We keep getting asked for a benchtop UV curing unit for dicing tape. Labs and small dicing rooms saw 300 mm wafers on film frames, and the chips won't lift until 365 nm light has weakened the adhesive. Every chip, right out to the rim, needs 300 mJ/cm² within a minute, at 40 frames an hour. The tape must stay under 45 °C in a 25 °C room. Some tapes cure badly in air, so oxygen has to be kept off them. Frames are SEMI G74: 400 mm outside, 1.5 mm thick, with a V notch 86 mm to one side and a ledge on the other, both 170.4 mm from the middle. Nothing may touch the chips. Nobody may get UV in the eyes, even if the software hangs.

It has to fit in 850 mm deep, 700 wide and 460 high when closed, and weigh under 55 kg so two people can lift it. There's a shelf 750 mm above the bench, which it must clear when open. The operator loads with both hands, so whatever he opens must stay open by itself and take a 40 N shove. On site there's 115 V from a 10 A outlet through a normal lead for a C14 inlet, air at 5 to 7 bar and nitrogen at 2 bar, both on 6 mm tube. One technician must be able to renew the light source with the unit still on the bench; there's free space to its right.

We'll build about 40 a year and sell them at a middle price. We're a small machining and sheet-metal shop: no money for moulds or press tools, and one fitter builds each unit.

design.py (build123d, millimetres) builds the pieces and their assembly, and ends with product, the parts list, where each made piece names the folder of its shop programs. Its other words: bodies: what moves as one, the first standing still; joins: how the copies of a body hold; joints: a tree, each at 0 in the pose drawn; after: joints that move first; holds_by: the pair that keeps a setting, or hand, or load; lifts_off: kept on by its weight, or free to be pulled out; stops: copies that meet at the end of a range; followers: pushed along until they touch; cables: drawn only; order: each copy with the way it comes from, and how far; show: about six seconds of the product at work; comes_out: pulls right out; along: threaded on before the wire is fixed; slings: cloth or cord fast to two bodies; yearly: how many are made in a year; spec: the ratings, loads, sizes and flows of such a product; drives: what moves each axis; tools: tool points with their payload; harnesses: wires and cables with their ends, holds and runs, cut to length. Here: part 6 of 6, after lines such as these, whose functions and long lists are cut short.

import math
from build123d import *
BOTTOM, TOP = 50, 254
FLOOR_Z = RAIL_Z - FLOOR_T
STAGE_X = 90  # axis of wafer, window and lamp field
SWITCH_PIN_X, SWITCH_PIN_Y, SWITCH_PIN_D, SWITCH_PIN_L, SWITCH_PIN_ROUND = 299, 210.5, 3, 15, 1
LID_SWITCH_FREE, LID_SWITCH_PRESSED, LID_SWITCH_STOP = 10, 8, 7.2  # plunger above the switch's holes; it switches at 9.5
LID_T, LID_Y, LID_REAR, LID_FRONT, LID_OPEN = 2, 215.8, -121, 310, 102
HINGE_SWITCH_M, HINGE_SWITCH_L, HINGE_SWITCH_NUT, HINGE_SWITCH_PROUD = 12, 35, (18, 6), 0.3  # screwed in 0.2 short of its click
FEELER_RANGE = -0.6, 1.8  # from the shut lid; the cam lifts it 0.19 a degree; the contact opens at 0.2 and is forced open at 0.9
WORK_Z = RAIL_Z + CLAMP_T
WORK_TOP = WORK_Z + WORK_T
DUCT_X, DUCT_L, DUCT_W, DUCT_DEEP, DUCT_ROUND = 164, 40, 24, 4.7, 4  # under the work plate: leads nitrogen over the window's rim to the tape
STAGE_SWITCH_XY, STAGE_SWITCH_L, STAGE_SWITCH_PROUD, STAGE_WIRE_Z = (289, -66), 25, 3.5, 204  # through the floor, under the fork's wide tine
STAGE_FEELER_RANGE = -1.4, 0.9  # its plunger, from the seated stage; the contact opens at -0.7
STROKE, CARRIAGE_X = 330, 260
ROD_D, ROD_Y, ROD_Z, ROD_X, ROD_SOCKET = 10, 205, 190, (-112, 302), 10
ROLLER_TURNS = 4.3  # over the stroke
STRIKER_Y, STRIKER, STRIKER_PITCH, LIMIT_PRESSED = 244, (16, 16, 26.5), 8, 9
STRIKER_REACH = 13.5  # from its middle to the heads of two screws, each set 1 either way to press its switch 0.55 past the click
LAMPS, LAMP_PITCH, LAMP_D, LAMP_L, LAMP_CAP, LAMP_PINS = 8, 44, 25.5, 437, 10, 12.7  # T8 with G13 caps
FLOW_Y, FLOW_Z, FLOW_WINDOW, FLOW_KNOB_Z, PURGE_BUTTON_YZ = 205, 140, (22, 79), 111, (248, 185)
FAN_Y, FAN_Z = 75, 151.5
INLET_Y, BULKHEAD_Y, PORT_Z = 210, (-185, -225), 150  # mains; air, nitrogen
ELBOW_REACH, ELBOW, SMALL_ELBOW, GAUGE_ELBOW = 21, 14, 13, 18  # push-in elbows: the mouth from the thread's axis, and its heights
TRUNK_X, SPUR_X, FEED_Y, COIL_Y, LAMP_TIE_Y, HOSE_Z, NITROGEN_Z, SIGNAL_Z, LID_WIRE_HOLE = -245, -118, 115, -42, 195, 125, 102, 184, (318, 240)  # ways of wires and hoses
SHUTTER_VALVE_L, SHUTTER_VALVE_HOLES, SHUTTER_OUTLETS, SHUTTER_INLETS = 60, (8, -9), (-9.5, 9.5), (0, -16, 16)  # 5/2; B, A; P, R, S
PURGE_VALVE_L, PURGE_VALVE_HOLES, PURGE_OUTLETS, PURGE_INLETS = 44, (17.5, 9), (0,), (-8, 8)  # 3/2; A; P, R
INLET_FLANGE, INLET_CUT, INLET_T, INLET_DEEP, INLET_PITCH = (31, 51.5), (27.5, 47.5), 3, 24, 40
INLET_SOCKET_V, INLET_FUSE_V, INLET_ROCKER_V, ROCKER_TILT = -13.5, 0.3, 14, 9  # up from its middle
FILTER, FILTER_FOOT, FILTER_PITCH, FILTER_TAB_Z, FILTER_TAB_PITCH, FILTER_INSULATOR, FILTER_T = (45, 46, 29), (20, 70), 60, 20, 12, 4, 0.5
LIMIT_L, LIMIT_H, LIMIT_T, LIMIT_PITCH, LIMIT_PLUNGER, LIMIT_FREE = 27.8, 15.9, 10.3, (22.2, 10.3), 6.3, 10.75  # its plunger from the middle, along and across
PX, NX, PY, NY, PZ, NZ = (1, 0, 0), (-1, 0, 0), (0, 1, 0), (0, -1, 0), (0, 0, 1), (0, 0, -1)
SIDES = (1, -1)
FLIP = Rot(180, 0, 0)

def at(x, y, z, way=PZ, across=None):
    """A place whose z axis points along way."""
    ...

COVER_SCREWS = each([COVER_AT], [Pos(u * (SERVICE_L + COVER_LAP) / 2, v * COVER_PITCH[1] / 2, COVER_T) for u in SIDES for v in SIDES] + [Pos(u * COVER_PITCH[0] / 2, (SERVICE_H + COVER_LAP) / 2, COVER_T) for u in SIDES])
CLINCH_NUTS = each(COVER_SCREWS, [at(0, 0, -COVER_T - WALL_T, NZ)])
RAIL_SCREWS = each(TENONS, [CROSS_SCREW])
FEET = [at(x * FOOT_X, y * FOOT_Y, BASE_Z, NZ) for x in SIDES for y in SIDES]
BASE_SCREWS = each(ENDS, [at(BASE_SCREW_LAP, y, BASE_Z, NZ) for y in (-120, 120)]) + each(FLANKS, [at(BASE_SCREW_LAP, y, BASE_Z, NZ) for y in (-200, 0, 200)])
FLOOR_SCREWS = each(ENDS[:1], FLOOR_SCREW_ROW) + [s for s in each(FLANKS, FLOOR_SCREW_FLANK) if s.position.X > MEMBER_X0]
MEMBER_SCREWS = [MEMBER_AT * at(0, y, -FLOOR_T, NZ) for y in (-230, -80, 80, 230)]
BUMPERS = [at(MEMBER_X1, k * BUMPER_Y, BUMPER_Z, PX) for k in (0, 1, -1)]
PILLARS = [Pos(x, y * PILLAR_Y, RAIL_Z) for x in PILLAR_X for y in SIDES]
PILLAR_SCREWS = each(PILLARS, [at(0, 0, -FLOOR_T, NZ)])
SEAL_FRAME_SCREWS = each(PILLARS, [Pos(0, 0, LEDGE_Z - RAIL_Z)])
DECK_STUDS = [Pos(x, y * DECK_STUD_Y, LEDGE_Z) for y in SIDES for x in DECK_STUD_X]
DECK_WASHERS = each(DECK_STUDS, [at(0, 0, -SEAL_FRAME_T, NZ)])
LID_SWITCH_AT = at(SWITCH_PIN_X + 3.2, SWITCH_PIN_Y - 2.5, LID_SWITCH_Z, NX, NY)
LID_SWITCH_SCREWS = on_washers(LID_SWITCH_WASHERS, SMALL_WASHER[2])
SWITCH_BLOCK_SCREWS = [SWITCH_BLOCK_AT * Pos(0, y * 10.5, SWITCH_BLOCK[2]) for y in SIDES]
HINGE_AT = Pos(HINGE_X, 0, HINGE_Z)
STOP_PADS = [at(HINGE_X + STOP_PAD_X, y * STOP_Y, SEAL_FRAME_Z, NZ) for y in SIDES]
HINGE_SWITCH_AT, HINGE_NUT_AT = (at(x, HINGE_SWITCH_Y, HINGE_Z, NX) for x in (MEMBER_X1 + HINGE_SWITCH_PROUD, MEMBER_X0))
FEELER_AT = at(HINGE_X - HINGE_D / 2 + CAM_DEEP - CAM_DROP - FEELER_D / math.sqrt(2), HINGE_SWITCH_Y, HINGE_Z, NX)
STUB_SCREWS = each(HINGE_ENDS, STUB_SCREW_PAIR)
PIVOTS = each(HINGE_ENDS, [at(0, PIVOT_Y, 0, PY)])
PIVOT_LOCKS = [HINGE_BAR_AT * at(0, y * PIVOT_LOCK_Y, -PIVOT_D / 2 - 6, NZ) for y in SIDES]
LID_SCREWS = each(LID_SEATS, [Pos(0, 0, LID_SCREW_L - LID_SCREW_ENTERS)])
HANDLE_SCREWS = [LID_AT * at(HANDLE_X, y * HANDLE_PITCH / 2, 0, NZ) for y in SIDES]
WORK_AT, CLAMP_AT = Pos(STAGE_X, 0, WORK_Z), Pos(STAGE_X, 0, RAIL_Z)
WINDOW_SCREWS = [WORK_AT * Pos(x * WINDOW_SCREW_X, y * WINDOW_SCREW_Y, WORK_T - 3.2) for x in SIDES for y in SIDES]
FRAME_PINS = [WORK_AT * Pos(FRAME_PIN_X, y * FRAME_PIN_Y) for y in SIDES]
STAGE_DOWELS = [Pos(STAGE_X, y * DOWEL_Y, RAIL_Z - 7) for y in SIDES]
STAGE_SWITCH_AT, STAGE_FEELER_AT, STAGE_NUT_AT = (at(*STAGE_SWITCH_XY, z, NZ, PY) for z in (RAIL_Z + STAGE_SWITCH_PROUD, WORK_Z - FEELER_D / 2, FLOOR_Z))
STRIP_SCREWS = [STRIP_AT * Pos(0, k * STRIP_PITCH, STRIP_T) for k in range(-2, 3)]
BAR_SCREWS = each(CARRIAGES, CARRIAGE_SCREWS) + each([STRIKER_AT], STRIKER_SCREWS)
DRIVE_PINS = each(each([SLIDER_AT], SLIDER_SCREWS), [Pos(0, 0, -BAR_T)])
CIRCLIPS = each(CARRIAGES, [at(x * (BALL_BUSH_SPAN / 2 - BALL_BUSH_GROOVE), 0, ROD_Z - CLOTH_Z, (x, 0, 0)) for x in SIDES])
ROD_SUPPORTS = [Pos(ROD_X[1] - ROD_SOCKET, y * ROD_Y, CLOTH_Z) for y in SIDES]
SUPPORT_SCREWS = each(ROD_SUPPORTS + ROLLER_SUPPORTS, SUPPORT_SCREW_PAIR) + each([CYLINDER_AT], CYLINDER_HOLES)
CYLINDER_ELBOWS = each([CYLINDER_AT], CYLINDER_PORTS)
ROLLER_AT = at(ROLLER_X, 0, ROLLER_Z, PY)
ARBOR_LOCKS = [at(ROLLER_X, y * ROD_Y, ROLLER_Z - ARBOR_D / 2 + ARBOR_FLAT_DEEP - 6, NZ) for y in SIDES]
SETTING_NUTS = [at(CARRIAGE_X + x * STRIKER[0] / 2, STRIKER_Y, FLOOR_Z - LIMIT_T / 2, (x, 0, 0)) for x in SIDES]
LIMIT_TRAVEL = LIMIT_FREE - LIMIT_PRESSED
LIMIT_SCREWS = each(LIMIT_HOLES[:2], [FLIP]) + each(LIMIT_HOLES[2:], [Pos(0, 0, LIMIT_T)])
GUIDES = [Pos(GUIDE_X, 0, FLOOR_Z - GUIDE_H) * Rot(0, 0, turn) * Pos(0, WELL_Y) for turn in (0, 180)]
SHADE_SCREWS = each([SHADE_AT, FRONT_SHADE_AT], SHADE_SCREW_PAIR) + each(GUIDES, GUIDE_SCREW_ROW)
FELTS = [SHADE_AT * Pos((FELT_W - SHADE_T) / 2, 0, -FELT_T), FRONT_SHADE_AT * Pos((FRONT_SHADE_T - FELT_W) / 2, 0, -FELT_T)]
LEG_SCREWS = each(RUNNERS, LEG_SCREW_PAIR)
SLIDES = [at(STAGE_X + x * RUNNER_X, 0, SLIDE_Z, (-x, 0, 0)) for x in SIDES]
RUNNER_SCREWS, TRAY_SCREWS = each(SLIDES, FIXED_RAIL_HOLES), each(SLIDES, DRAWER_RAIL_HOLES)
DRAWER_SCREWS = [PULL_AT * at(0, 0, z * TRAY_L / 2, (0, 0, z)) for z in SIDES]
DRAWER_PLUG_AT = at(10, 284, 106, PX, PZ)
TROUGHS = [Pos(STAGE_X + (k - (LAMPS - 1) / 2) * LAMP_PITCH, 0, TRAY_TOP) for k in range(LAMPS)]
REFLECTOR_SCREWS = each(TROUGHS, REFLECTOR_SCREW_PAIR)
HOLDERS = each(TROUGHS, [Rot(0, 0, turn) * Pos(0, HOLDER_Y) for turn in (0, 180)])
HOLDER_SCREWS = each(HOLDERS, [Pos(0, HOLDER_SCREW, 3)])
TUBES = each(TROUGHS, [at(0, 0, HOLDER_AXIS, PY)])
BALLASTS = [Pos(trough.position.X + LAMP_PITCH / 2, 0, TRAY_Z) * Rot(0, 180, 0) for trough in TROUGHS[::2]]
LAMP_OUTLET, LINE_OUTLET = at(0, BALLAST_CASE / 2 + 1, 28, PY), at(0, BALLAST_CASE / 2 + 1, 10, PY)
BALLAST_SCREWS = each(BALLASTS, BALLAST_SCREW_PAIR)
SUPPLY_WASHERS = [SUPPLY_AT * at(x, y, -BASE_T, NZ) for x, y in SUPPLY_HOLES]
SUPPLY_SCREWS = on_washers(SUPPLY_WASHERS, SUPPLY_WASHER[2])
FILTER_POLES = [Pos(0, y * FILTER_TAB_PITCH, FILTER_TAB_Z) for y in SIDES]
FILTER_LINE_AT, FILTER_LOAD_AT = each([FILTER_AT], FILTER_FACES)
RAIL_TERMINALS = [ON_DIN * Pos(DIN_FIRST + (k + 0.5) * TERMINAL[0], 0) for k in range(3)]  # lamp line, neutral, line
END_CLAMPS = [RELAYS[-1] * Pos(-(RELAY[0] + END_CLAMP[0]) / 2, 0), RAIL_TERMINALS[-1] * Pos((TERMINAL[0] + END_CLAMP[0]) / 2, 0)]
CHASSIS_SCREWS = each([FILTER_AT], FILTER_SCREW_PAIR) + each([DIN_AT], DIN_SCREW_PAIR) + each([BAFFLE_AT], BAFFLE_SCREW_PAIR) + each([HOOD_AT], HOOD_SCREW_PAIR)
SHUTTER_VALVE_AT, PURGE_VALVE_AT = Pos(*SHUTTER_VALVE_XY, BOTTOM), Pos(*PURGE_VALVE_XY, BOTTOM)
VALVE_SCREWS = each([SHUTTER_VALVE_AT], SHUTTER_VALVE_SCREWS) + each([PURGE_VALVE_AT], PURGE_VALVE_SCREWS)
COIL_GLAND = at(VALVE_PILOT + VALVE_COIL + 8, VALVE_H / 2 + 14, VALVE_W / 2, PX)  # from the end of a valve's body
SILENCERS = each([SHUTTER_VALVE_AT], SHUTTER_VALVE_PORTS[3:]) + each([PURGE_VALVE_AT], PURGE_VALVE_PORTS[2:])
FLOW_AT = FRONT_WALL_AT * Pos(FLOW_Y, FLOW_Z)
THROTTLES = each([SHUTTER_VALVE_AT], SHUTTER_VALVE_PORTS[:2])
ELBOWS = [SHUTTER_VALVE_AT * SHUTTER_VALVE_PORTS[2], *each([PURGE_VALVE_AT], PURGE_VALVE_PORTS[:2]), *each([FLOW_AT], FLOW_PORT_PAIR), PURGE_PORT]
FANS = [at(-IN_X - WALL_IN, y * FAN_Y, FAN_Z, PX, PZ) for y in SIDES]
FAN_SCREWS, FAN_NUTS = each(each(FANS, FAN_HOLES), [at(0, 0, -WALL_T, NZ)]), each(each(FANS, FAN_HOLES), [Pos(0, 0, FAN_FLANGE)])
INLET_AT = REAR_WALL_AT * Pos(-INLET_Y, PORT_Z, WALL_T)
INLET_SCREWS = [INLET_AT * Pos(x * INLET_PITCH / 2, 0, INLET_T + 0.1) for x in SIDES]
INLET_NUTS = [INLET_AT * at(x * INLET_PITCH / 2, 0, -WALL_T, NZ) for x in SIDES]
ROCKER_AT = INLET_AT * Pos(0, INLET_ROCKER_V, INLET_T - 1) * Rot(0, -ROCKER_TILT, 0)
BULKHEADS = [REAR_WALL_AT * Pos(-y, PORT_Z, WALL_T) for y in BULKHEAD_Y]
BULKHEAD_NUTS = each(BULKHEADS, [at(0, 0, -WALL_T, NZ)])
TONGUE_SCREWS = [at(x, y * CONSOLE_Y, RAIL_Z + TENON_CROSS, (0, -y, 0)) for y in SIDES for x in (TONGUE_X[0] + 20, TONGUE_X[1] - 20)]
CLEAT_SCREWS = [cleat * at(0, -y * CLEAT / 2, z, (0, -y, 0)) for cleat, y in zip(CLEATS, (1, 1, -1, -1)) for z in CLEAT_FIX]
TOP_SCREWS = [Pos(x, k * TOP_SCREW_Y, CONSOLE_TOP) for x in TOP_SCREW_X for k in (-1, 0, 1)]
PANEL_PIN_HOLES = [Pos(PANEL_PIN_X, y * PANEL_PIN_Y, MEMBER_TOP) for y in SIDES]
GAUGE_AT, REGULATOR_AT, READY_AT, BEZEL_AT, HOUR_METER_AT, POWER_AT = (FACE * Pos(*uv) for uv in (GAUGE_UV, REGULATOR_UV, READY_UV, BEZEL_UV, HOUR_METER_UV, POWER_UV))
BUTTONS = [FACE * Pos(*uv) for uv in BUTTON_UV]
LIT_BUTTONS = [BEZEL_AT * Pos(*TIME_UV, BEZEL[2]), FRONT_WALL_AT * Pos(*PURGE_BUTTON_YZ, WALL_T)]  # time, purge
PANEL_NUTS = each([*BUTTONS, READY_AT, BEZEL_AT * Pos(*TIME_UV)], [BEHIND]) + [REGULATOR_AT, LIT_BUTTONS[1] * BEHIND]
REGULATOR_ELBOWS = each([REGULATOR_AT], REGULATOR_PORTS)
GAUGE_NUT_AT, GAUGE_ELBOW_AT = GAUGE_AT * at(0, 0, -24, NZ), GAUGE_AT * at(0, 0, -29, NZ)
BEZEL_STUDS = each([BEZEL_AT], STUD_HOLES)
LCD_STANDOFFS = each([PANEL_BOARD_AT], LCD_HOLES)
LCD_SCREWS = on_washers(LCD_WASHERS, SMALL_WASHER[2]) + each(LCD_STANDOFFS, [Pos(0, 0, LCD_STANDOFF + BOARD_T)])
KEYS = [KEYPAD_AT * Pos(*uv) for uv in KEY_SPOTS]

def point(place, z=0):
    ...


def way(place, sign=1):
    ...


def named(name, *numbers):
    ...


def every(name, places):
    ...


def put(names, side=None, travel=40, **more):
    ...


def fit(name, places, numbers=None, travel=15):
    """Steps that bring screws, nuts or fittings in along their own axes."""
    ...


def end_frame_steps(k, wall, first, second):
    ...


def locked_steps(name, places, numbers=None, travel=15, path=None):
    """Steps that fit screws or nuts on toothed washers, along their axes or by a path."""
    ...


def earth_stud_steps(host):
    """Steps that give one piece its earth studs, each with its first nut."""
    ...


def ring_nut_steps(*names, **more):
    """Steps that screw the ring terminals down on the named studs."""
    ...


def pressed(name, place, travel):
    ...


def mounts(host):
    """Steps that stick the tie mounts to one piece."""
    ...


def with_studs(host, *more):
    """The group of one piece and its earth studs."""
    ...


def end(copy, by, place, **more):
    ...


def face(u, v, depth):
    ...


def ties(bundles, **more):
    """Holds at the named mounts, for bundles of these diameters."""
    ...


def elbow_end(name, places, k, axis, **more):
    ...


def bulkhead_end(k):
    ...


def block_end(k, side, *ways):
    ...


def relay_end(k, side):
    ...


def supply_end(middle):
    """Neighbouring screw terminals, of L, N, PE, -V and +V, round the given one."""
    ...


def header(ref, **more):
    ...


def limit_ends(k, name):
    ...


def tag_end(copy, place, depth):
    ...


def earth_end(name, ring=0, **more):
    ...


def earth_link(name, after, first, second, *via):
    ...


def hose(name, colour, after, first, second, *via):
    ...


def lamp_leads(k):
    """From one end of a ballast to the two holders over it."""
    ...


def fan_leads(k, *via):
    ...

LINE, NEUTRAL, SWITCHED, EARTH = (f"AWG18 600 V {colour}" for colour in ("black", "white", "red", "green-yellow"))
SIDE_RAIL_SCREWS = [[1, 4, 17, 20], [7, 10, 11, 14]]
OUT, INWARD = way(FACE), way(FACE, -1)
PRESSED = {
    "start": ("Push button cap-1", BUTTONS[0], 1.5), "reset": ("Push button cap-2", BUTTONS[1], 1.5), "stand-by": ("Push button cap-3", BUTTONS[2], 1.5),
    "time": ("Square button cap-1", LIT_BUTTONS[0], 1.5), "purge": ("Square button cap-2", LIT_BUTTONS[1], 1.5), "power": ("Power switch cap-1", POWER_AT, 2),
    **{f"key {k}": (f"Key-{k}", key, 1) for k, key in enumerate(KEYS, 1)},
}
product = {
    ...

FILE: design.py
    "joints": [
        {"name": "lid", "type": "hinge", "on": "frame", "moves": "lid", "at": point(HINGE_AT), "axis": NY, "range": [0, LID_OPEN], "holds_by": "hand"},
        {"name": "shutter", "type": "slide", "on": "frame", "moves": "shutter", "at": [CARRIAGE_X, -ROD_Y, ROD_Z], "axis": NX, "range": [0, STROKE]},
        {"name": "roller", "type": "hinge", "on": "frame", "moves": "roller", "at": point(ROLLER_AT), "axis": PY},
        {"name": "stage", "type": "slide", "on": "frame", "moves": "stage", "at": point(WORK_AT), "axis": PZ, "range": [0, 60], "lifts_off": True, "comes_out": True, "holds_by": "hand", "after": {"lid": LID_OPEN}},
        *[{"name": name, "type": "hinge", "on": "frame", "moves": name, "at": point(place), "axis": way(place)} for name, place in (
            ("right fan", FANS[0]), ("left fan", FANS[1]), ("pressure knob", REGULATOR_AT), ("flow knob", FLOW_AT * Pos(0, FLOW_KNOB_Z - FLOW_Z)))],  # both knobs are screws of a few turns inside their valves
        {"name": "mains rocker", "type": "hinge", "on": "frame", "moves": "mains rocker", "at": point(ROCKER_AT), "axis": PZ, "range": [0, 2 * ROCKER_TILT]},
        {"name": "lid switch", "type": "slide", "on": "frame", "moves": "lid switch", "at": [SWITCH_PIN_X, SWITCH_PIN_Y, TOP], "axis": NZ, "range": [LID_SWITCH_PRESSED - LID_SWITCH_FREE, LID_SWITCH_PRESSED - LID_SWITCH_STOP]},
        {"name": "hinge switch", "type": "slide", "on": "frame", "moves": "hinge switch", "at": point(FEELER_AT), "axis": NX, "range": list(FEELER_RANGE)},
        {"name": "stage switch", "type": "slide", "on": "frame", "moves": "stage switch", "at": point(STAGE_FEELER_AT), "axis": NZ, "range": list(STAGE_FEELER_RANGE)},
        {"name": "shut switch", "type": "slide", "on": "frame", "moves": "shut switch", "at": [CARRIAGE_X + STRIKER_REACH, STRIKER_Y, FLOOR_Z - LIMIT_T / 2], "axis": PX, "range": [-LIMIT_TRAVEL, 2.2 - LIMIT_TRAVEL]},
        {"name": "open switch", "type": "slide", "on": "frame", "moves": "open switch", "at": [CARRIAGE_X - STROKE - STRIKER_REACH, STRIKER_Y, FLOOR_Z - LIMIT_T / 2], "axis": NX, "range": [0, 2.2]},
        *[pressed(name, place, travel) for name, (_, place, travel) in PRESSED.items()],
    ],
    "stops": [
        {"joint": "lid", "at": 0, "between": ["Lid-1", "Deck-1"]},
        *[{"joint": "lid", "at": LID_OPEN, "between": [f"Stop arm-{k}", f"Stop pad-{k}"]} for k in (1, 2)],
        {"joint": "shutter", "at": 0, "between": ["Cylinder slider-1", "Cylinder body-1"]},
        {"joint": "shutter", "at": STROKE, "between": ["Cylinder slider-1", "Cylinder body-1"]},
    ],
    "slings": [["Curtain-1", "roller", "shutter"]],  # 2.5 turns stay on the roller, over the bonded end; the spring, wound 10 of its 12 turns, pulls with 5 to 2.6 N; the roller has no couple
    "followers": [
        {"joint": "lid switch", "between": ["Switch pin-1", "Lid-1"], "toward": -1},
        {"joint": "hinge switch", "between": ["Hinge switch plunger-1", "Hinge bar-1"], "toward": -1},
        {"joint": "stage switch", "between": ["Stage switch plunger-1", "Work plate-1"], "toward": -1},
        {"joint": "shut switch", "between": ["Limit switch plunger-1", "Setting screw-1"], "toward": -1},
        {"joint": "open switch", "between": ["Limit switch plunger-2", "Setting screw-2"], "toward": -1},
    ],
    "drives": [
        {"joint": "shutter", "by": ["Cylinder body-1", "Cylinder slider-1"], "rated": 31, "peak": 47, "speed": 300, "brake": False},  # 10 bore at 4 and 6 bar
        *[{"joint": name, "by": [f"Fan frame-{k}", f"Fan rotor-{k}"], "rated": 0.012, "peak": 0.015, "speed": 18600, "brake": False} for k, name in ((1, "right fan"), (2, "left fan"))],
    ],
    "tools": [{"on": "Work plate-1", "at": [STAGE_X, 0, WORK_TOP], "payload_kg": 0.5}],  # steel film frame, tape and wafer
    # Supplies and loads
    # 115 V from a 10 A supply, of which it draws 3.2 A: mains inlet, line filter, power switch, rail terminals; AWG18 wires, fan leads AWG22, both guarded by the inlet's slow 5 A fuse link:
    #   4 ballasts, 0.65 A each, and the hour meter, behind lamp relays 1 and 2 in series; 2 fans, 0.25 A each; the power supply
    #   each ballast feeds 2 UV lamps of 15 W by its own leads; one plug behind the service cover parts the lamp drawer from the case
    #   earth from the inlet to a stud of its own on the rear wall; from a second stud there to the base plate, and on to line filter, power supply, lamp drawer, chamber floor and console chassis
    #   links from the chamber floor to the front and side walls, and from the console chassis to its panel and back
    #   sills, rails, posts, cross member, cheeks and service cover are earthed by screws on toothed washers; lid, deck and stage have no link, as earthed metal stands between them and every mains part
    # 24 V 2.2 A from the power supply to the controller board; AWG22 and AWG24 wires:
    #   outputs: lamp relay 1, shutter valve and purge valve, 0.13 A each, ready lamp; inputs: 5 buttons, both limit switches, hinge switch, lid switch, stage switch
    #   the stage switch, which the seated stage closes, feeds hinge switch, lid switch and limit switch 1 (shutter shut): with the stage out both relays and the shutter valve are dead
    #   the hinge switch, which the opening lid forces open, and the lid switch, which the shut lid closes, are two channels; the controller reads each, and locks the lamps out if they disagree
    #   past the controller, the lid switch or limit switch 1 feeds lamp relay 1, the hinge switch or limit switch 1 lamp relay 2, and the lid switch alone the shutter valve
    # 5 V 0.2 A from the controller board to the panel board, with keypad and display, by a ribbon
    # Air, 6 bar: bulkhead 1, regulator (4 bar) and gauge, shutter valve, throttle elbows, cylinder; 6 x 4 hose
    # Nitrogen, 2 bar: bulkhead 2, purge valve, flow meter, port in the floor, pocket under the stage, chamber, the lid's notch; 6 x 4 hose
    #   from the pocket a 3 mm hole feeds the duct, the room between window and tape, and both grooves: 7 l/min and 13 Pa at full flow, where the wafer weighs 18 Pa and the film frame 69
    "harnesses": [
        *[lamp_leads(k) for k in range(1, LAMPS + 1)],
        {"name": "Ballast feed", "after": "Ballast screw-8",
         "ends": {"plug": end("Side sill-1", "Mini-Fit 2x5", DRAWER_PLUG_AT, mates="Drawer feed.plug", after="@drawer"), "earth": earth_end("tray"),
                  **{f"b{k}": end(f"Ballast-{k}", "lead", ballast * LINE_OUTLET, pitch=3) for k, ballast in enumerate(BALLASTS, 1)}},
         "holds": ties({"feed 1": 5.6, "feed 2": 5.6, "feed 3": 10.2, "feed 4": 10.2}),
         "runs": [["b1", 75, "feed 1", 115, "feed 3", 65, "feed 4", 105, "plug"], ["b2", 110, "feed 3"], ["b3", 110, "feed 3"], ["b4", 75, "feed 2", 115, "feed 3"], ["earth", 70, "feed 3"]],
         "wires": [["PE", "plug.5", "earth.1", EARTH], *[wire for k in range(1, 5) for wire in (["L4", f"plug.{k}", f"b{k}.1", LINE, 0.65], ["N2", f"plug.{k + 5}", f"b{k}.2", NEUTRAL, 0.65])]]},
        {"name": "Drawer feed", "after": "Leg screw-1",
         "ends": {"lamps": block_end(1, -1, 1, 2, 3, 4), "neutral": block_end(2, -1, 1, 2, 3, 4), "earth": earth_end("base front", 1),
                  "plug": end("Side sill-1", "Mini-Fit 2x5", DRAWER_PLUG_AT * FLIP, mates="Ballast feed.plug", after="@drawer")},
         "holds": ties({"feed 5": 9.6, "feed 6": 10.2}),
         "runs": [["plug", 180, [-50, 282, 106], [-82, 258, 88], "feed 6", 130, "feed 5", 90, [-118, 30, 68], "lamps"], ["feed 5", 66, "neutral"], ["earth", 85, "feed 6"]],
         "wires": [["PE", "earth.1", "plug.5", EARTH], *[wire for k in range(1, 5) for wire in (["L4", f"lamps.{k}", f"plug.{k}", LINE, 0.65], ["N2", f"neutral.{k}", f"plug.{k + 5}", NEUTRAL, 0.65])]]},
        {"name": "Mains in", "after": "@base",
         "ends": {"inlet": end("Mains inlet-1", "spade 4.8", INLET_AT * at(0, INLET_SOCKET_V - 2, -INLET_DEEP - 1, NZ), pitch=7),
                  "filter": end("Filter terminal-1", "spade 6.3", FILTER_LINE_AT * Pos(0, 0, FILTER_INSULATOR + 0.5), pitch=FILTER_TAB_PITCH),
                  "earth": earth_end("inlet"), "bond": earth_end("base")},
         "holds": {"branch": {"at": [-305, INLET_Y, 132], "along": PX}},
         "runs": [["inlet", 27, "branch", 120, [-275, 225, 122], [-258, 245, 92], "filter"], ["branch", 140, [-288, 220, 150], [-335, 240, 160], "earth"], ["branch", 135, [-283, 225, 110], [-282, 250, 75], "bond"]],
         "wires": [["L", "inlet.1", "filter.1", LINE, 3.2], ["N", "inlet.3", "filter.3", NEUTRAL, 3.2], ["PE", "inlet.2", "earth.1", EARTH], ["PE", "bond.1", "filter.2", EARTH]]},
        fan_leads(1, 150, [-345, 162, FAN_Z], [-290, 156, 125], "fan 3", 112, [-275, 65, 110]),
        fan_leads(2, 100, [-350, 6, FAN_Z], [-315, 8, FAN_Z], "fan 1", 88, "fan 2", 110, [-288, 156, 135], [-280, 110, HOSE_Z], "fan 3", 112, [-275, 65, 110]),
        {"name": "Mains", "after": "Leg screw-1",
         "ends": {"filter": end("Filter terminal-1", "spade 6.3", FILTER_LOAD_AT * Pos(0, 0, FILTER_INSULATOR + 0.5), pitch=2 * FILTER_TAB_PITCH), "supply": supply_end(2), "relay1": relay_end(1, 1), "relay2": relay_end(2, 1),
                  "switch": end("Power switch-1", "spade 4.8", POWER_AT * at(0, 0, -25, NZ), pitch=7, after="@console panel"),
                  "hours": end("Hour meter-1", "spade 4.8", HOUR_METER_AT * at(0, 0, -29, NZ), pitch=16, after="@console panel"),
                  "lamps": block_end(1, 1, 1, 2), "neutral": block_end(2, 1, 3, 4, 5), "line": block_end(3, 1, 3, 4, 5), "earth": earth_end("base", 2), "bond": earth_end("base", 3), "console": earth_end("chassis", after="@console frame")},
         "holds": {**ties({"bonding": 5.6, "trunk 1": 10, "trunk 2": 7, "riser 1": 9}), **ties({"riser 2": 9}, after="@console frame")},
         "runs": [["filter", 104, [-266, 134, 90], "riser 1"], ["trunk 1", 62, "trunk 2", 65, "lamps"], ["supply", 100, "trunk 1"], ["trunk 1", 65, "line"], ["trunk 1", 90, [-234, 60, 75], "neutral"],
                  ["trunk 2", 75, [-252, 10, 75], "relay1"], ["trunk 2", 95, [-260, 5, 68], "relay2"], ["bond", 48, "bonding"], ["earth", 48, "bonding", 135, [-280, 145, 60], [-270, 90, 58], "trunk 1"],
                  {"via": ["trunk 1", 116, [-250, 120, 85], "riser 1", 137, "riser 2"], "cover": "braid"},
                  ["riser 2", 145, [-240, 185, 322], "switch"], ["riser 2", 132, [-245, 135, 330], "hours"], ["riser 2", 80, [-250, 170, 298], "console"]],
         "wires": [["L1", "filter.1", "switch.1", LINE, 3.2], ["N1", "filter.2", "switch.3", NEUTRAL, 3.2], ["L2", "switch.2", "line.5", LINE, 3.2], ["N2", "switch.4", "neutral.5", NEUTRAL, 3.2],
                   ["L2", "line.4", "supply.1", LINE, 0.2], ["N2", "neutral.4", "supply.2", NEUTRAL, 0.2], ["PE", "earth.1", "supply.3", EARTH], ["PE", "bond.1", "console.1", EARTH],
                   ["L2", "line.3", "relay1.1", LINE, 2.6], ["L3", "relay1.2", "relay2.1", SWITCHED, 2.6], ["L4", "relay2.2", "lamps.1", SWITCHED, 2.6],
                   ["L4", "lamps.2", "hours.1", SWITCHED, 0.01], ["N2", "neutral.3", "hours.2", NEUTRAL, 0.01]]},
        earth_link("Rear wall earth", "@base", earth_end("rear wall"), earth_end("base", 1), 150, [-335, 235, 105], [-308, 260, 80]),
        earth_link("Panel earth", "@console frame", earth_end("chassis", 1), earth_end("panel", after="@console panel"), 150, [-250, 215, 310], [-265, 212, 335], [-298, 202, 385]),
        earth_link("Floor earth", "Floor screw-11", earth_end("floor"), earth_end("base front", after="@base"), 185),
        *[earth_link(f"{side.title()} wall earth", "Floor screw-11", earth_end(f"floor {side}"), earth_end(f"{side} wall"), 70) for side in ("right", "left", "front")],
        earth_link("Back earth", "Panel screw-1", earth_end("chassis back"), earth_end("back", after="@Console back-1"), 160),
        {"name": "24 V", "after": "Leg screw-1", "ends": {"board": header("J1", after="@console frame"), "supply": supply_end(4.5)}, "holds": ties({"board 1": 3.2, "24 V": 3.2}, after="@console frame"),
         "runs": [{"via": ["board", 70, [-298, 52, 295], "board 1", 150, [-250, 62, 248], [-180, 92, 244], "24 V", 192, "supply"], "cover": "twisted"}],
         "wires": [["+24V_IN", "supply.2", "board.1", "AWG22 red", 0.5], ["GND", "supply.1", "board.2", "AWG22 black", 0.5]]},
        {"name": "Coils", "after": "Leg screw-1",
         "ends": {"shutter": end("Shutter valve coil-1", "screw", SHUTTER_VALVE_AT * Pos(SHUTTER_VALVE_L / 2, 0) * COIL_GLAND, pitch=2),
                  "purge": end("Purge valve coil-1", "screw", PURGE_VALVE_AT * Pos(PURGE_VALVE_L / 2, 0) * COIL_GLAND, pitch=2),
                  "relays": header("J3", after="@console frame"), "valves": header("J4", after="@console frame"), "relay1": relay_end(1, -1), "relay2": relay_end(2, -1)},
         "holds": {**ties({"coils 1": 5.4, "coils 2": 5.4, "coils 3": 5.4, "coils 4": 3.2}), **ties({"board 3": 5.4}, after="@console frame")},
         "runs": [["relays", 78, [-298, -22, 295], "board 3", 127, "coils 1", 120, "coils 2", 97, "coils 3", 80, [-118, -55, 58], "shutter"], ["valves", 70, [-298, -40, 295], "board 3"],
                  ["coils 3", 105, [-114, -65, 56], "coils 4", 85, [-124, -168, 56], "purge"], ["coils 3", 95, [-108, -25, 70], "relay1"], ["coils 3", 80, [-114, -28, 72], "relay2"]],
         "wires": [["SAFE1", "relays.1", "relay1.1", "AWG22 yellow", 0.01], ["LAMPS", "relays.2", "relay1.2", "AWG22 violet", 0.01], ["SAFE2", "relays.3", "relay2.1", "AWG22 orange", 0.01], ["GND", "relays.4", "relay2.2", "AWG22 black", 0.01],
                   ["LID", "valves.1", "shutter.1", "AWG22 orange", 0.13], ["SHUTTER", "valves.2", "shutter.2", "AWG22 blue", 0.13], ["+24V", "valves.4", "purge.1", "AWG22 red", 0.13], ["PURGE", "valves.5", "purge.2", "AWG22 grey", 0.13]]},
        {"name": "Switches", "after": "Floor screw-11",
         "ends": {"board": header("J2", after="@console frame"), **limit_ends(1, "shut"), **limit_ends(2, "open"), "purge": tag_end("Square button-2", LIT_BUTTONS[1], 26),
                  "lid": end("Lid switch-1", "solder", LID_SWITCH_AT * at(-4, -6.5, 3.2, NY), pitch=8), "hinge": end("Hinge switch-1", "solder", HINGE_SWITCH_AT * Pos(0, 0, HINGE_SWITCH_L + 6), pitch=6),
                  "stage": end("Stage switch-1", "solder", STAGE_SWITCH_AT * Pos(0, 0, STAGE_SWITCH_L + 6), pitch=6)},
         "holds": {**ties({f"switches {k}": 6 for k in range(1, 4)}, after="@cross member"), **ties({f"switches {k}": 5.8 for k in range(4, 8)}), **ties({f"stage {k}": 2.8 for k in range(1, 4)}),
                   **ties({"board 2": 6.5}, after="@console frame")},
         "runs": [{"via": ["board", 74, [-300, 27, 295], "board 2", 148, [-245, 27, 250], [-175, 32, 252], "switches 1", 87, "switches 2", 87, "switches 3", 145, [-165, 250, 215], [-172, 280, 188],
                           "switches 4", 132, "switches 5", 132, "switches 6", 132, "switches 7"], "cover": "braid"},
                  ["switches 1", 125, "hinge"], ["switches 4", 66, [-110, 293, 192], "open contact"], ["switches 4", 108, [-117, 280, 186], [-138, 245, 194], "open common"],
                  ["switches 7", 60, [276, 292, 190], "shut contact"], ["switches 7", 140, [304, 280, 192], [331, 245, 198], "shut common"], ["switches 7", 115, [290, 280, 178], [315, 250, 182], "purge"],
                  {"via": ["switches 7", 170, [295, 265, 182], *[[*LID_WIRE_HOLE, z] for z in (195, 210, 222)], [304, 238, 226], [SWITCH_PIN_X, 225, 218], "lid"], "cover": "sleeve"},
                  ["switches 7", 140, [305, 290, 190], [335, 258, 190], "stage 1", 115, "stage 2", 115, "stage 3", 130, [335, -35, 185], [300, -60, 174], "stage"]],
         "wires": [wire for k, (supply, net, colour, feed, back) in enumerate((
             ("+24V", "STAGE", "brown", "stage.1", "stage.2"), ("STAGE", "HINGE", "white", "hinge.1", "hinge.2"), ("STAGE", "LID", "orange", "lid.1", "lid.2"),
             ("STAGE", "SHUT", "yellow", "shut common.1", "shut contact.1"), ("+24V", "OPEN", "blue", "open common.1", "open contact.1"), ("+24V", "N2_ON", "grey", "purge.1", "purge.2")))
             for wire in ([supply, f"board.{2 * k + 1}", feed, "AWG24 red" if supply == "+24V" else "AWG24 brown", 0.16], [net, f"board.{2 * k + 2}", back, f"AWG24 {colour}", 0.16])]},

        {"name": "Buttons", "after": "Board screw-1",
         "ends": {"board": header("J5", after="@console panel"), "ready": tag_end("Ready lamp-1", READY_AT, 22), "time": tag_end("Square button-1", LIT_BUTTONS[0], 26),
                  **{name: tag_end(f"Push button-{k}", BUTTONS[k - 1], 22) for k, name in enumerate(("start", "reset", "standby"), 1)}},
         "holds": ties({"buttons 1": 6, "buttons 2": 3.4, "buttons 3": 2.8}),
         "runs": [{"via": ["board", 235, [-300, 90, 360], [-260, 112, 360], face(105, 50, 35), face(105, 70, 10), "buttons 1"], "cover": "braid"},
                  ["buttons 1", 85, face(95, 122, 10), "buttons 2", 70, face(18, 120, 32), "ready"], ["buttons 2", 145, face(20, 105, 35), face(-25, 62, 42), "time"],
                  ["buttons 1", 88, face(116, 122, 10), "buttons 3", 85, face(195, 120, 34), "start"], ["buttons 1", 100, face(112, 100, 28), face(124, 64, 40), "reset"], ["buttons 1", 115, face(116, 100, 24), face(155, 64, 40), "standby"]],
         "wires": [wire for k, (name, colour) in enumerate((("start", "green"), ("reset", "blue"), ("standby", "grey"), ("time", "violet"), ("ready", "yellow")))
                   for wire in (["+24V", f"board.{2 * k + 1}", f"{name}.1", "AWG24 red", 0.02], [name.upper(), f"board.{2 * k + 2}", f"{name}.2", f"AWG24 {colour}", 0.02])]},
        {"name": "Ribbon", "after": "Board screw-1", "ends": {"panel": {"board": "Panel board-1", "ref": "J1", "exit": NY}, "board": header("J6", exit=NY, after="@console panel")},
         "runs": [["panel", 180, [-215, -100, 352], [-260, -118, 355], "board"]], "cables": [{"kind": "ribbon 16-way", "from": "board", "to": "panel", "amps": 0.2}]},
        hose("Air in", "black", "@console frame", bulkhead_end(1), elbow_end("Regulator elbow", REGULATOR_ELBOWS, 3, SMALL_ELBOW), 275, [-220, -200, 175]),
        hose("Air to gauge", "black", "Gauge elbow-1", elbow_end("Regulator elbow", REGULATOR_ELBOWS, 1, SMALL_ELBOW), elbow_end("Gauge elbow", [GAUGE_ELBOW_AT], 1, GAUGE_ELBOW), 105, [-217, -130, 326]),
        hose("Air to valve", "black", "@console frame", elbow_end("Regulator elbow", REGULATOR_ELBOWS, 2, SMALL_ELBOW), elbow_end("Push-in elbow", ELBOWS, 1, ELBOW), 270, [-255, -165, 200]),
        hose("Air to open", "black", "Floor screw-11", elbow_end("Throttle elbow", THROTTLES, 2, ELBOW, after="@base"), elbow_end("Cylinder elbow", CYLINDER_ELBOWS, 1, SMALL_ELBOW),
             360, [-190, -110, 140], [-150, -220, 110], "cylinder 1", 122, "cylinder 2", 122, "cylinder 3", 150),
        hose("Air to shut", "black", "Floor screw-11", elbow_end("Throttle elbow", THROTTLES, 1, ELBOW, after="@base"), elbow_end("Cylinder elbow", CYLINDER_ELBOWS, 2, SMALL_ELBOW), 330, [-205, -100, 165], [-175, -190, 145], [-140, -235, 125]),
        hose("Nitrogen in", "green", "@base", bulkhead_end(2), elbow_end("Push-in elbow", ELBOWS, 3, ELBOW), 145),
        hose("Nitrogen to meter", "green", "Floor screw-11", elbow_end("Push-in elbow", ELBOWS, 2, ELBOW, after="@base"), elbow_end("Push-in elbow", ELBOWS, 5, ELBOW),
             205, "nitrogen 1", 122, "nitrogen 2", 122, "nitrogen 3", 122, "nitrogen 4", 150, "nitrogen 5", 127, "nitrogen 6", 127, "nitrogen 7", 160),
        hose("Nitrogen to stage", "green", "Floor screw-11", elbow_end("Push-in elbow", ELBOWS, 4, ELBOW), elbow_end("Push-in elbow", ELBOWS, 6, ELBOW), 180),
    ],
    "order": [  # set screws, and the screws of lid and shutter, go in with thread locker, for which no join is listed
        *[with_studs(host) for host in ("Front wall-1", "Side wall-1", "Chamber floor-1", "Base plate-1", "Lamp tray-1", "Console chassis-1")],
        with_studs("Service wall-1", *fit("Clinch nut", CLINCH_NUTS)),
        *end_frame_steps(1, "@Front wall-1", 4, 1),
        {"group": "rear wall", "steps": [
            put("Rear wall-1"), *[put([f"Fan frame-{k}", f"Fan rotor-{k}", f"Fan leads-{k}"], PX) for k in (1, 2)], *fit("Fan screw", FAN_SCREWS),
            *[put([name for name, nut in zip(every("Fan nut", FAN_NUTS), FAN_NUTS) if z * (nut.position.Z - FAN_Z) > 0], path=[[10, 0, 0], [0, 0, 40 * z]]) for z in SIDES],
            put(["Mains inlet-1", "Mains rocker-1"], NX, 50), *fit("Inlet screw", INLET_SCREWS), *fit("Inlet nut", INLET_NUTS, travel=50),
            *fit("Bulkhead union", BULKHEADS, travel=40), *fit("Bulkhead nut", BULKHEAD_NUTS, travel=50), *earth_stud_steps("Rear wall-1")]},
        *end_frame_steps(2, "@rear wall", 2, 3),
        {"group": "roller", "steps": [
            put("Roller tube-1"), put(["Spring cartridge-1", "Cartridge arbor-1"], PY, 220), put(["Roller bearing inner-1", "Roller bearing outer-1"], NY), put("Roller pin-1", NY),
            put("Curtain-1", in_place="wound"), put("Draw bar-1", NZ), put("Clamp strip-1", PZ), *fit("Strip screw", STRIP_SCREWS),
            put("Roller support-1", PY, 50), put("Roller support-2", NY), *fit("Arbor set screw", ARBOR_LOCKS)]},
        *[{"group": f"carriage {k}", "steps": [put(f"Carriage-{k}"), put(f"Ball bush-{k}", PX, 60), *fit("Circlip", CIRCLIPS, [2 * k - 1, 2 * k])]} for k in (1, 2)],
        {"group": "lid switch", "steps": [put("Switch block-1"), put(["Lid switch-1", "Lid switch plunger-1"], NX), put("Nut plate-1", PX), put(named("Small washer", 1, 2), NX), *fit("Lid switch screw", LID_SWITCH_SCREWS, travel=25)]},
        *[{"group": f"setting {k}", "steps": [put(f"Setting screw-{k}"), put(f"Setting nut-{k}", way(nut, -1), 15)]} for k, nut in enumerate(SETTING_NUTS, 1)],
        {"group": "striker", "steps": [put("Striker-1"), put("@setting 1", PX, 15), put("@setting 2", NX, 15)]},
        {"group": "floor", "steps": [
            put("@Chamber floor-1"), put([*every("Stage dowel", STAGE_DOWELS), "Key pin-1"], PZ),
            put(every("Pillar", PILLARS), PZ), *fit("Pillar screw", PILLAR_SCREWS, travel=25), put(["Stage switch-1", "Stage switch plunger-1"], NZ), put("Jam nut-2", NZ),
            put("@lid switch", PZ), *fit("Switch block screw", SWITCH_BLOCK_SCREWS, travel=30), put("Wire grommet-1", PZ), *fit("Push-in elbow", ELBOWS, [6]),
            put(["Light shade-1", "Front shade-1"], NZ), *fit("Shade screw", SHADE_SCREWS, range(1, 5), 20), put(every("Shade felt", FELTS), NZ),
            put(["Cylinder body-1", "Cylinder slider-1"], NZ), *fit("Support screw", SUPPORT_SCREWS, range(9, 13), 35), *fit("Cylinder elbow", CYLINDER_ELBOWS),
            *[put([f"Limit switch-{k}", f"Limit switch plunger-{k}"], NZ) for k in (1, 2)], *fit("Limit switch screw", LIMIT_SCREWS, travel=20),
            put("@roller", NZ), *fit("Support screw", SUPPORT_SCREWS, range(5, 9), 35), put(named("Guide rod", 1, 2), PX, 480),
            put("@carriage 1", PX, 130), put("@carriage 2", PX, 130), put("@striker", PY, 60), *fit("Draw bar screw", BAR_SCREWS), *fit("Shoulder screw", DRIVE_PINS, travel=20),
            put(every("Rod support", ROD_SUPPORTS), PX, 60), *fit("Support screw", SUPPORT_SCREWS, range(1, 5), 35),  # each pair of supports is tightened with the bar run up to it, which sets the rods parallel
            put(every("Curtain guide", GUIDES), PX, 460), *fit("Shade screw", SHADE_SCREWS, range(5, 11), 20)]},  # then the arbor is wound 10 turns with a 4 mm key, and its set screw locked on the flat
        put("@end frame 1"),
        {"group": "flow meter", "steps": [
            put(["Flow meter-1", "Flow meter float-1", "Flow meter knob-1"]), put("Flow meter bracket-1", NX), put(named("Flow meter screw", 1, 2), NX), *fit("Push-in elbow", ELBOWS, [4, 5])]},
        put("@flow meter", NX), put(named("Flow meter screw", 3, 4), NX, 15),
        put(["Square button-2", "Square button cap-2"], PX), *fit("Panel nut", PANEL_NUTS, [7], 30),
        put([*named("Side rail", 1, 2), *named("Side sill", 1, 2)], NX), *locked_steps("Rail screw", RAIL_SCREWS, SIDE_RAIL_SCREWS[0]),
        put("@Service wall-1", NX, 690), put("@Side wall-1", NX, 690), *mounts("Service wall-1"), *mounts("Side wall-1"), *mounts("Front wall-1"),
        put("@floor", path=[[0, 0, -2], [-720, 0, 0]]),
        *[step for numbers, inward in (((1, 2, 3), [-60, 0, 0]), ((4, 5, 6, 7), [0, -30, 0]), ((8, 9, 10, 11), [0, 30, 0])) for step in locked_steps("Floor screw", FLOOR_SCREWS, numbers, path=[[0, 0, -60], inward, [0, 0, -130]])],
        *ring_nut_steps("floor", "floor front", travel=170), *ring_nut_steps("front wall", path=[[-50, 0, 0], [0, 0, -150]]),
        *[step for side, y in (("right", -1), ("left", 1)) for stud, off in ((f"floor {side}", [0, 0, -10]), (f"{side} wall", [0, 10 * y, 0]))
          for step in ring_nut_steps(stud, path=[off, [0, 0, -40], [0, 40 * y, 0], [0, 0, -130]])],
        put("@end frame 2", NX), *locked_steps("Rail screw", RAIL_SCREWS, SIDE_RAIL_SCREWS[1]),
        {"group": "seal frame", "steps": [put("Seal frame-1"), *fit("Stop pad", STOP_PADS)]},
        put("Switch pin-1", PZ), put("@seal frame", PZ), *fit("Seal frame screw", SEAL_FRAME_SCREWS, travel=20),
        {"group": "deck", "steps": [put("Deck-1"), put(every("Deck stud", DECK_STUDS), NZ)]},
        put("@deck", PZ), *[step for numbers, y in (((1, 2), -60), ((3, 4), 60)) for step in locked_steps("Deck nut", DECK_WASHERS, numbers, path=[[0, 0, -10], [0, y, 0], [0, 0, 40]])],
        put(["Side seal-1", "Side seal-2", "Front seal-1"], PZ),
        {"group": "stage", "steps": [
            put("Window clamp-1"), put("Window gasket-1", PZ), put("Window-1", PZ), put("Window ring-1", PZ), put("Upper gasket-1", PZ), put("Work plate-1", PZ), *fit("Window screw", WINDOW_SCREWS), *fit("Frame pin", FRAME_PINS)]},
        put("@stage", PZ, 60),
        {"group": "lid", "steps": [
            put("Hinge bar-1"), put("Lid-1", PX), *fit("Lid screw", LID_SCREWS), put("Handle plate-1", PZ), put("Handle-1", PZ), *fit("Handle screw", HANDLE_SCREWS),
            put("Stop arm-1", PY), put("Stop arm-2", NY), *fit("Pivot pin", PIVOTS, travel=30), *fit("Pivot set screw", PIVOT_LOCKS),
            put("Pivot bush-1", PY), put("Pivot bush-2", NY), put("Hinge stub-1", PY), put("Hinge stub-2", NY)]},
        put(named("Hinge block", 1, 2), PZ, 60), put("@lid", PZ), *fit("Stub screw", STUB_SCREWS, travel=50),
        {"group": "cross member", "steps": [put("Cross member-1"), *fit("Panel pin", PANEL_PIN_HOLES), *mounts("Cross member-1")]},
        put("@cross member", path=[[-20, 0, 0], [0, 0, 70]]), *locked_steps("Cross member screw", MEMBER_SCREWS, travel=25),
        put(every("Bumper", BUMPERS), PZ), put(["Hinge switch-1", "Hinge switch plunger-1"], NX), put("Jam nut-1", NX),
        {"group": "shutter valve", "steps": [put(["Shutter valve-1", "Shutter valve ends-1", "Shutter valve coil-1"]), *fit("Throttle elbow", THROTTLES), *fit("Push-in elbow", ELBOWS, [1]), *fit("Silencer", SILENCERS, [1, 2])]},
        {"group": "purge valve", "steps": [put(["Purge valve-1", "Purge valve ends-1", "Purge valve coil-1"]), *fit("Push-in elbow", ELBOWS, [2, 3]), *fit("Silencer", SILENCERS, [3])]},
        *[{"group": f"runner {k}", "steps": [
            put(f"Tray runner-{k}"), put([f"Slide fixed rail-{k}", f"Slide middle rail-{k}"], way(slide)), *fit("Runner screw", RUNNER_SCREWS, range(3 * k - 2, 3 * k + 1))]} for k, slide in enumerate(SLIDES, 1)],
        {"group": "base", "steps": [
            put("@Base plate-1"), *mounts("Base plate-1"),
            put(["Mounting rail-1", "Light baffle-1", "Intake hood-1"], PZ), put(["Line filter-1", "Filter potting-1", *every("Filter terminal", FILTER_POLES)], PZ),
            *locked_steps("Chassis screw", CHASSIS_SCREWS), *mounts("Light baffle-1"),
            *[put(device, PZ) for device in named("Lamp relay", 2, 1) + every("Rail terminal", RAIL_TERMINALS) + every("End clamp", END_CLAMPS)],
            put(["Power supply-1", "Terminal cover-1"], PZ), *fit("Supply washer", SUPPLY_WASHERS), *fit("Supply screw", SUPPLY_SCREWS),
            put("@shutter valve", PZ), put("@purge valve", PZ), *fit("Valve screw", VALVE_SCREWS, travel=40),
            put("@runner 1", PZ), put("@runner 2", PZ), *fit("Leg screw", LEG_SCREWS)]},  # tightened from below once the drawer is in, which sets the slides parallel
        put("@base", NZ, 170), *locked_steps("Base screw", BASE_SCREWS), *fit("Foot", FEET),
        *ring_nut_steps("inlet", "rear wall", path=[[45, 0, 0], [0, 0, 180]]), *ring_nut_steps("base", travel=230), *ring_nut_steps("base front", path=[[0, 0, 60], [-40, 0, 0], [0, 0, 170]]),
        {"group": "drawer", "steps": [
            put("@Lamp tray-1"), put("Drawer handle-1", PY), *fit("Drawer screw", DRAWER_SCREWS), put("Slide drawer rail-1", PX), put("Slide drawer rail-2", NX), *fit("Tray screw", TRAY_SCREWS),
            *mounts("Lamp tray-1"), put(every("Ballast", BALLASTS), NZ), *locked_steps("Ballast screw", BALLAST_SCREWS), *ring_nut_steps("tray"),
            put(every("Reflector", TROUGHS), PZ, 50), *fit("Reflector screw", REFLECTOR_SCREWS), put(every("Lamp holder", HOLDERS), PZ, 50), *fit("Holder screw", HOLDER_SCREWS),
            *[put([f"UV lamp-{k}", *named("Lamp cap", 2 * k - 1, 2 * k)], PZ, turn={"at": point(tube), "axis": PY, "angle": 90}) for k, tube in enumerate(TUBES, 1)]]},
        put("@drawer", PY, 570), put("Service cover-1", PY), *locked_steps("Cover screw", COVER_SCREWS),
        {"group": "console frame", "steps": [
            put("Right cheek-1"), put(named("Cleat", 1, 2), NY), *fit("Cleat screw", CLEAT_SCREWS, range(1, 5), 25), put("@Console chassis-1", NY), put(named("Console screw", 1, 2), NX, 15),
            put("Cleat-3", PX), put(named("Console screw", 3, 4), NX, 15), put("Left cheek-1", NY), put("Cleat-4", PY), *fit("Cleat screw", CLEAT_SCREWS, range(5, 9), 25),
            put(named("Standoff", 5, 6, 7, 8), NX), put(named("Board screw", 9, 10, 11, 12), PX), put("Controller board-1", NX), put(named("Board screw", 5, 6, 7, 8), NX),
            *mounts("Console chassis-1")]},
        put("@console frame", PZ), *[step for numbers, y in (((1, 2), -40), ((3, 4), 40)) for step in locked_steps("Cheek screw", TONGUE_SCREWS, numbers, path=[[0, y, 0], [0, 0, 21], [-220, 0, 0]])],
        *ring_nut_steps("chassis"),
        {"group": "bezel", "steps": [put("Bezel-1"), put(every("Weld stud", BEZEL_STUDS), INWARD)]},
        {"group": "panel board", "steps": [
            put("Panel board-1"), put(["Keypad-1", *every("Key", KEYS)], OUT), put(every("Display standoff", LCD_STANDOFFS), OUT), put(named("Small washer", 3, 4, 5, 6), INWARD), *fit("Display screw", LCD_SCREWS, range(1, 5)),
            put(["Display board-1", "Display frame-1", "Display screen-1", "Display chips-1"], OUT), *fit("Display screw", LCD_SCREWS, range(5, 9))]},
        {"group": "regulator", "steps": [put(["Regulator-1", "Regulator knob-1"]), *fit("Regulator elbow", REGULATOR_ELBOWS)]},
        {"group": "console panel", "steps": [
            put("Console panel-1"), *earth_stud_steps("Console panel-1"), *mounts("Console panel-1"), put("@bezel", OUT), put(named("Standoff", 1, 2, 3, 4), INWARD, 15),
            *[put([f"Push button-{k}", f"Push button cap-{k}"], OUT) for k in (1, 2, 3)], put(["Ready lamp-1", "Ready lens-1"], OUT), put(["Square button-1", "Square button cap-1"], OUT),
            put("@regulator", INWARD, 25), *fit("Panel nut", PANEL_NUTS, range(1, 7), 25),
            put(["Power switch-1", "Power switch cap-1"], OUT), put(["Hour meter-1", "Hour meter screen-1"], OUT),
            put(["Gauge case-1", "Gauge dial-1", "Gauge needle-1", "Gauge glass-1"], OUT), put("Gauge clamp-1", INWARD), put("Gauge nut-1", INWARD, 15), put("Gauge elbow-1", INWARD, 15),
            put("@panel board", INWARD, 25), put(named("Board screw", 1, 2, 3, 4), INWARD, 15)]},
        put("@console panel", PZ, 170), *fit("Panel screw", TOP_SCREWS), *ring_nut_steps("panel", path=[[0, 0, -25], [-60, 0, 0]]), *ring_nut_steps("chassis back"),
        {"group": "Console back-1", "steps": [put("Console back-1"), *earth_stud_steps("Console back-1"), *ring_nut_steps("back")]},
        put("@Console back-1", NX), put(named("Console screw", 5, 6, 7, 8), NX),
    ],
    "show": [
        {"move": {"power": 2, "lid": LID_OPEN, "right fan": 720, "left fan": 720}, "seconds": 1.2},
        {"move": {"lid": 0, "right fan": 1440, "left fan": 1440}, "seconds": 1},
        {"move": {"start": 1.5, "purge": 1.5}, "seconds": 0.2},
        {"move": {"start": 0, "shutter": STROKE, "roller": 360 * ROLLER_TURNS, "right fan": 2160, "left fan": 2160}, "seconds": 1.1},
        {"light": True, "seconds": 0.6},
        {"light": False, "seconds": 0.1},
        {"move": {"lid": LID_OPEN, "right fan": 2520, "left fan": 2520}, "seconds": 0.6},  # lifting the lid puts the lamps out and sends the shutter home
        {"move": {"shutter": 0, "roller": 0, "right fan": 3240, "left fan": 3240}, "seconds": 1.1},
        {"move": {"lid": 0, "right fan": 3600, "left fan": 3600}, "seconds": 0.7},
    ],
    "spec": {
        "size": [757, 616, 416],
        "grams": 45000,
        "mates": [["Work plate-1", "film frame 300 seat", [STAGE_X, 0, WORK_TOP], PZ]],
        "wafer": 300, "volts": 115, "watts": 260, "bar": 6, "range_c": [15, 40],
        "meets": ["N2", "UV-A"], "wetted": ["Work plate-1", "Window-1", "Window clamp-1"],
        # Each line runs to or from a port of its solenoid valve. At rest P feeds B, so the air holds the shutter shut, and the nitrogen is off.
        "flows": [{"of": "air", "bar": 6, "in": point(BULKHEADS[0], 5), "out": point(ELBOWS[0], -3), "bore": 2.5},
                  *[{"of": "air", "bar": 6, "in": point(throttle, -3), "out": point(port, -2), "bore": 2.5} for throttle, port in zip(THROTTLES, reversed(CYLINDER_ELBOWS))],
                  {"of": "nitrogen", "bar": 2, "in": point(BULKHEADS[1], 5), "out": point(ELBOWS[2], -3), "bore": 3},
                  {"of": "nitrogen", "bar": 2, "in": point(ELBOWS[1], -3), "out": [STAGE_X + DUCT_X, 0, WORK_Z + DUCT_DEEP / 2], "bore": 3}],
        "work": [{"drive": "shutter", "by": "fluid", "out": "shutter", "travel": STROKE, "newtons": 10, "rated": 31}],
    },
}
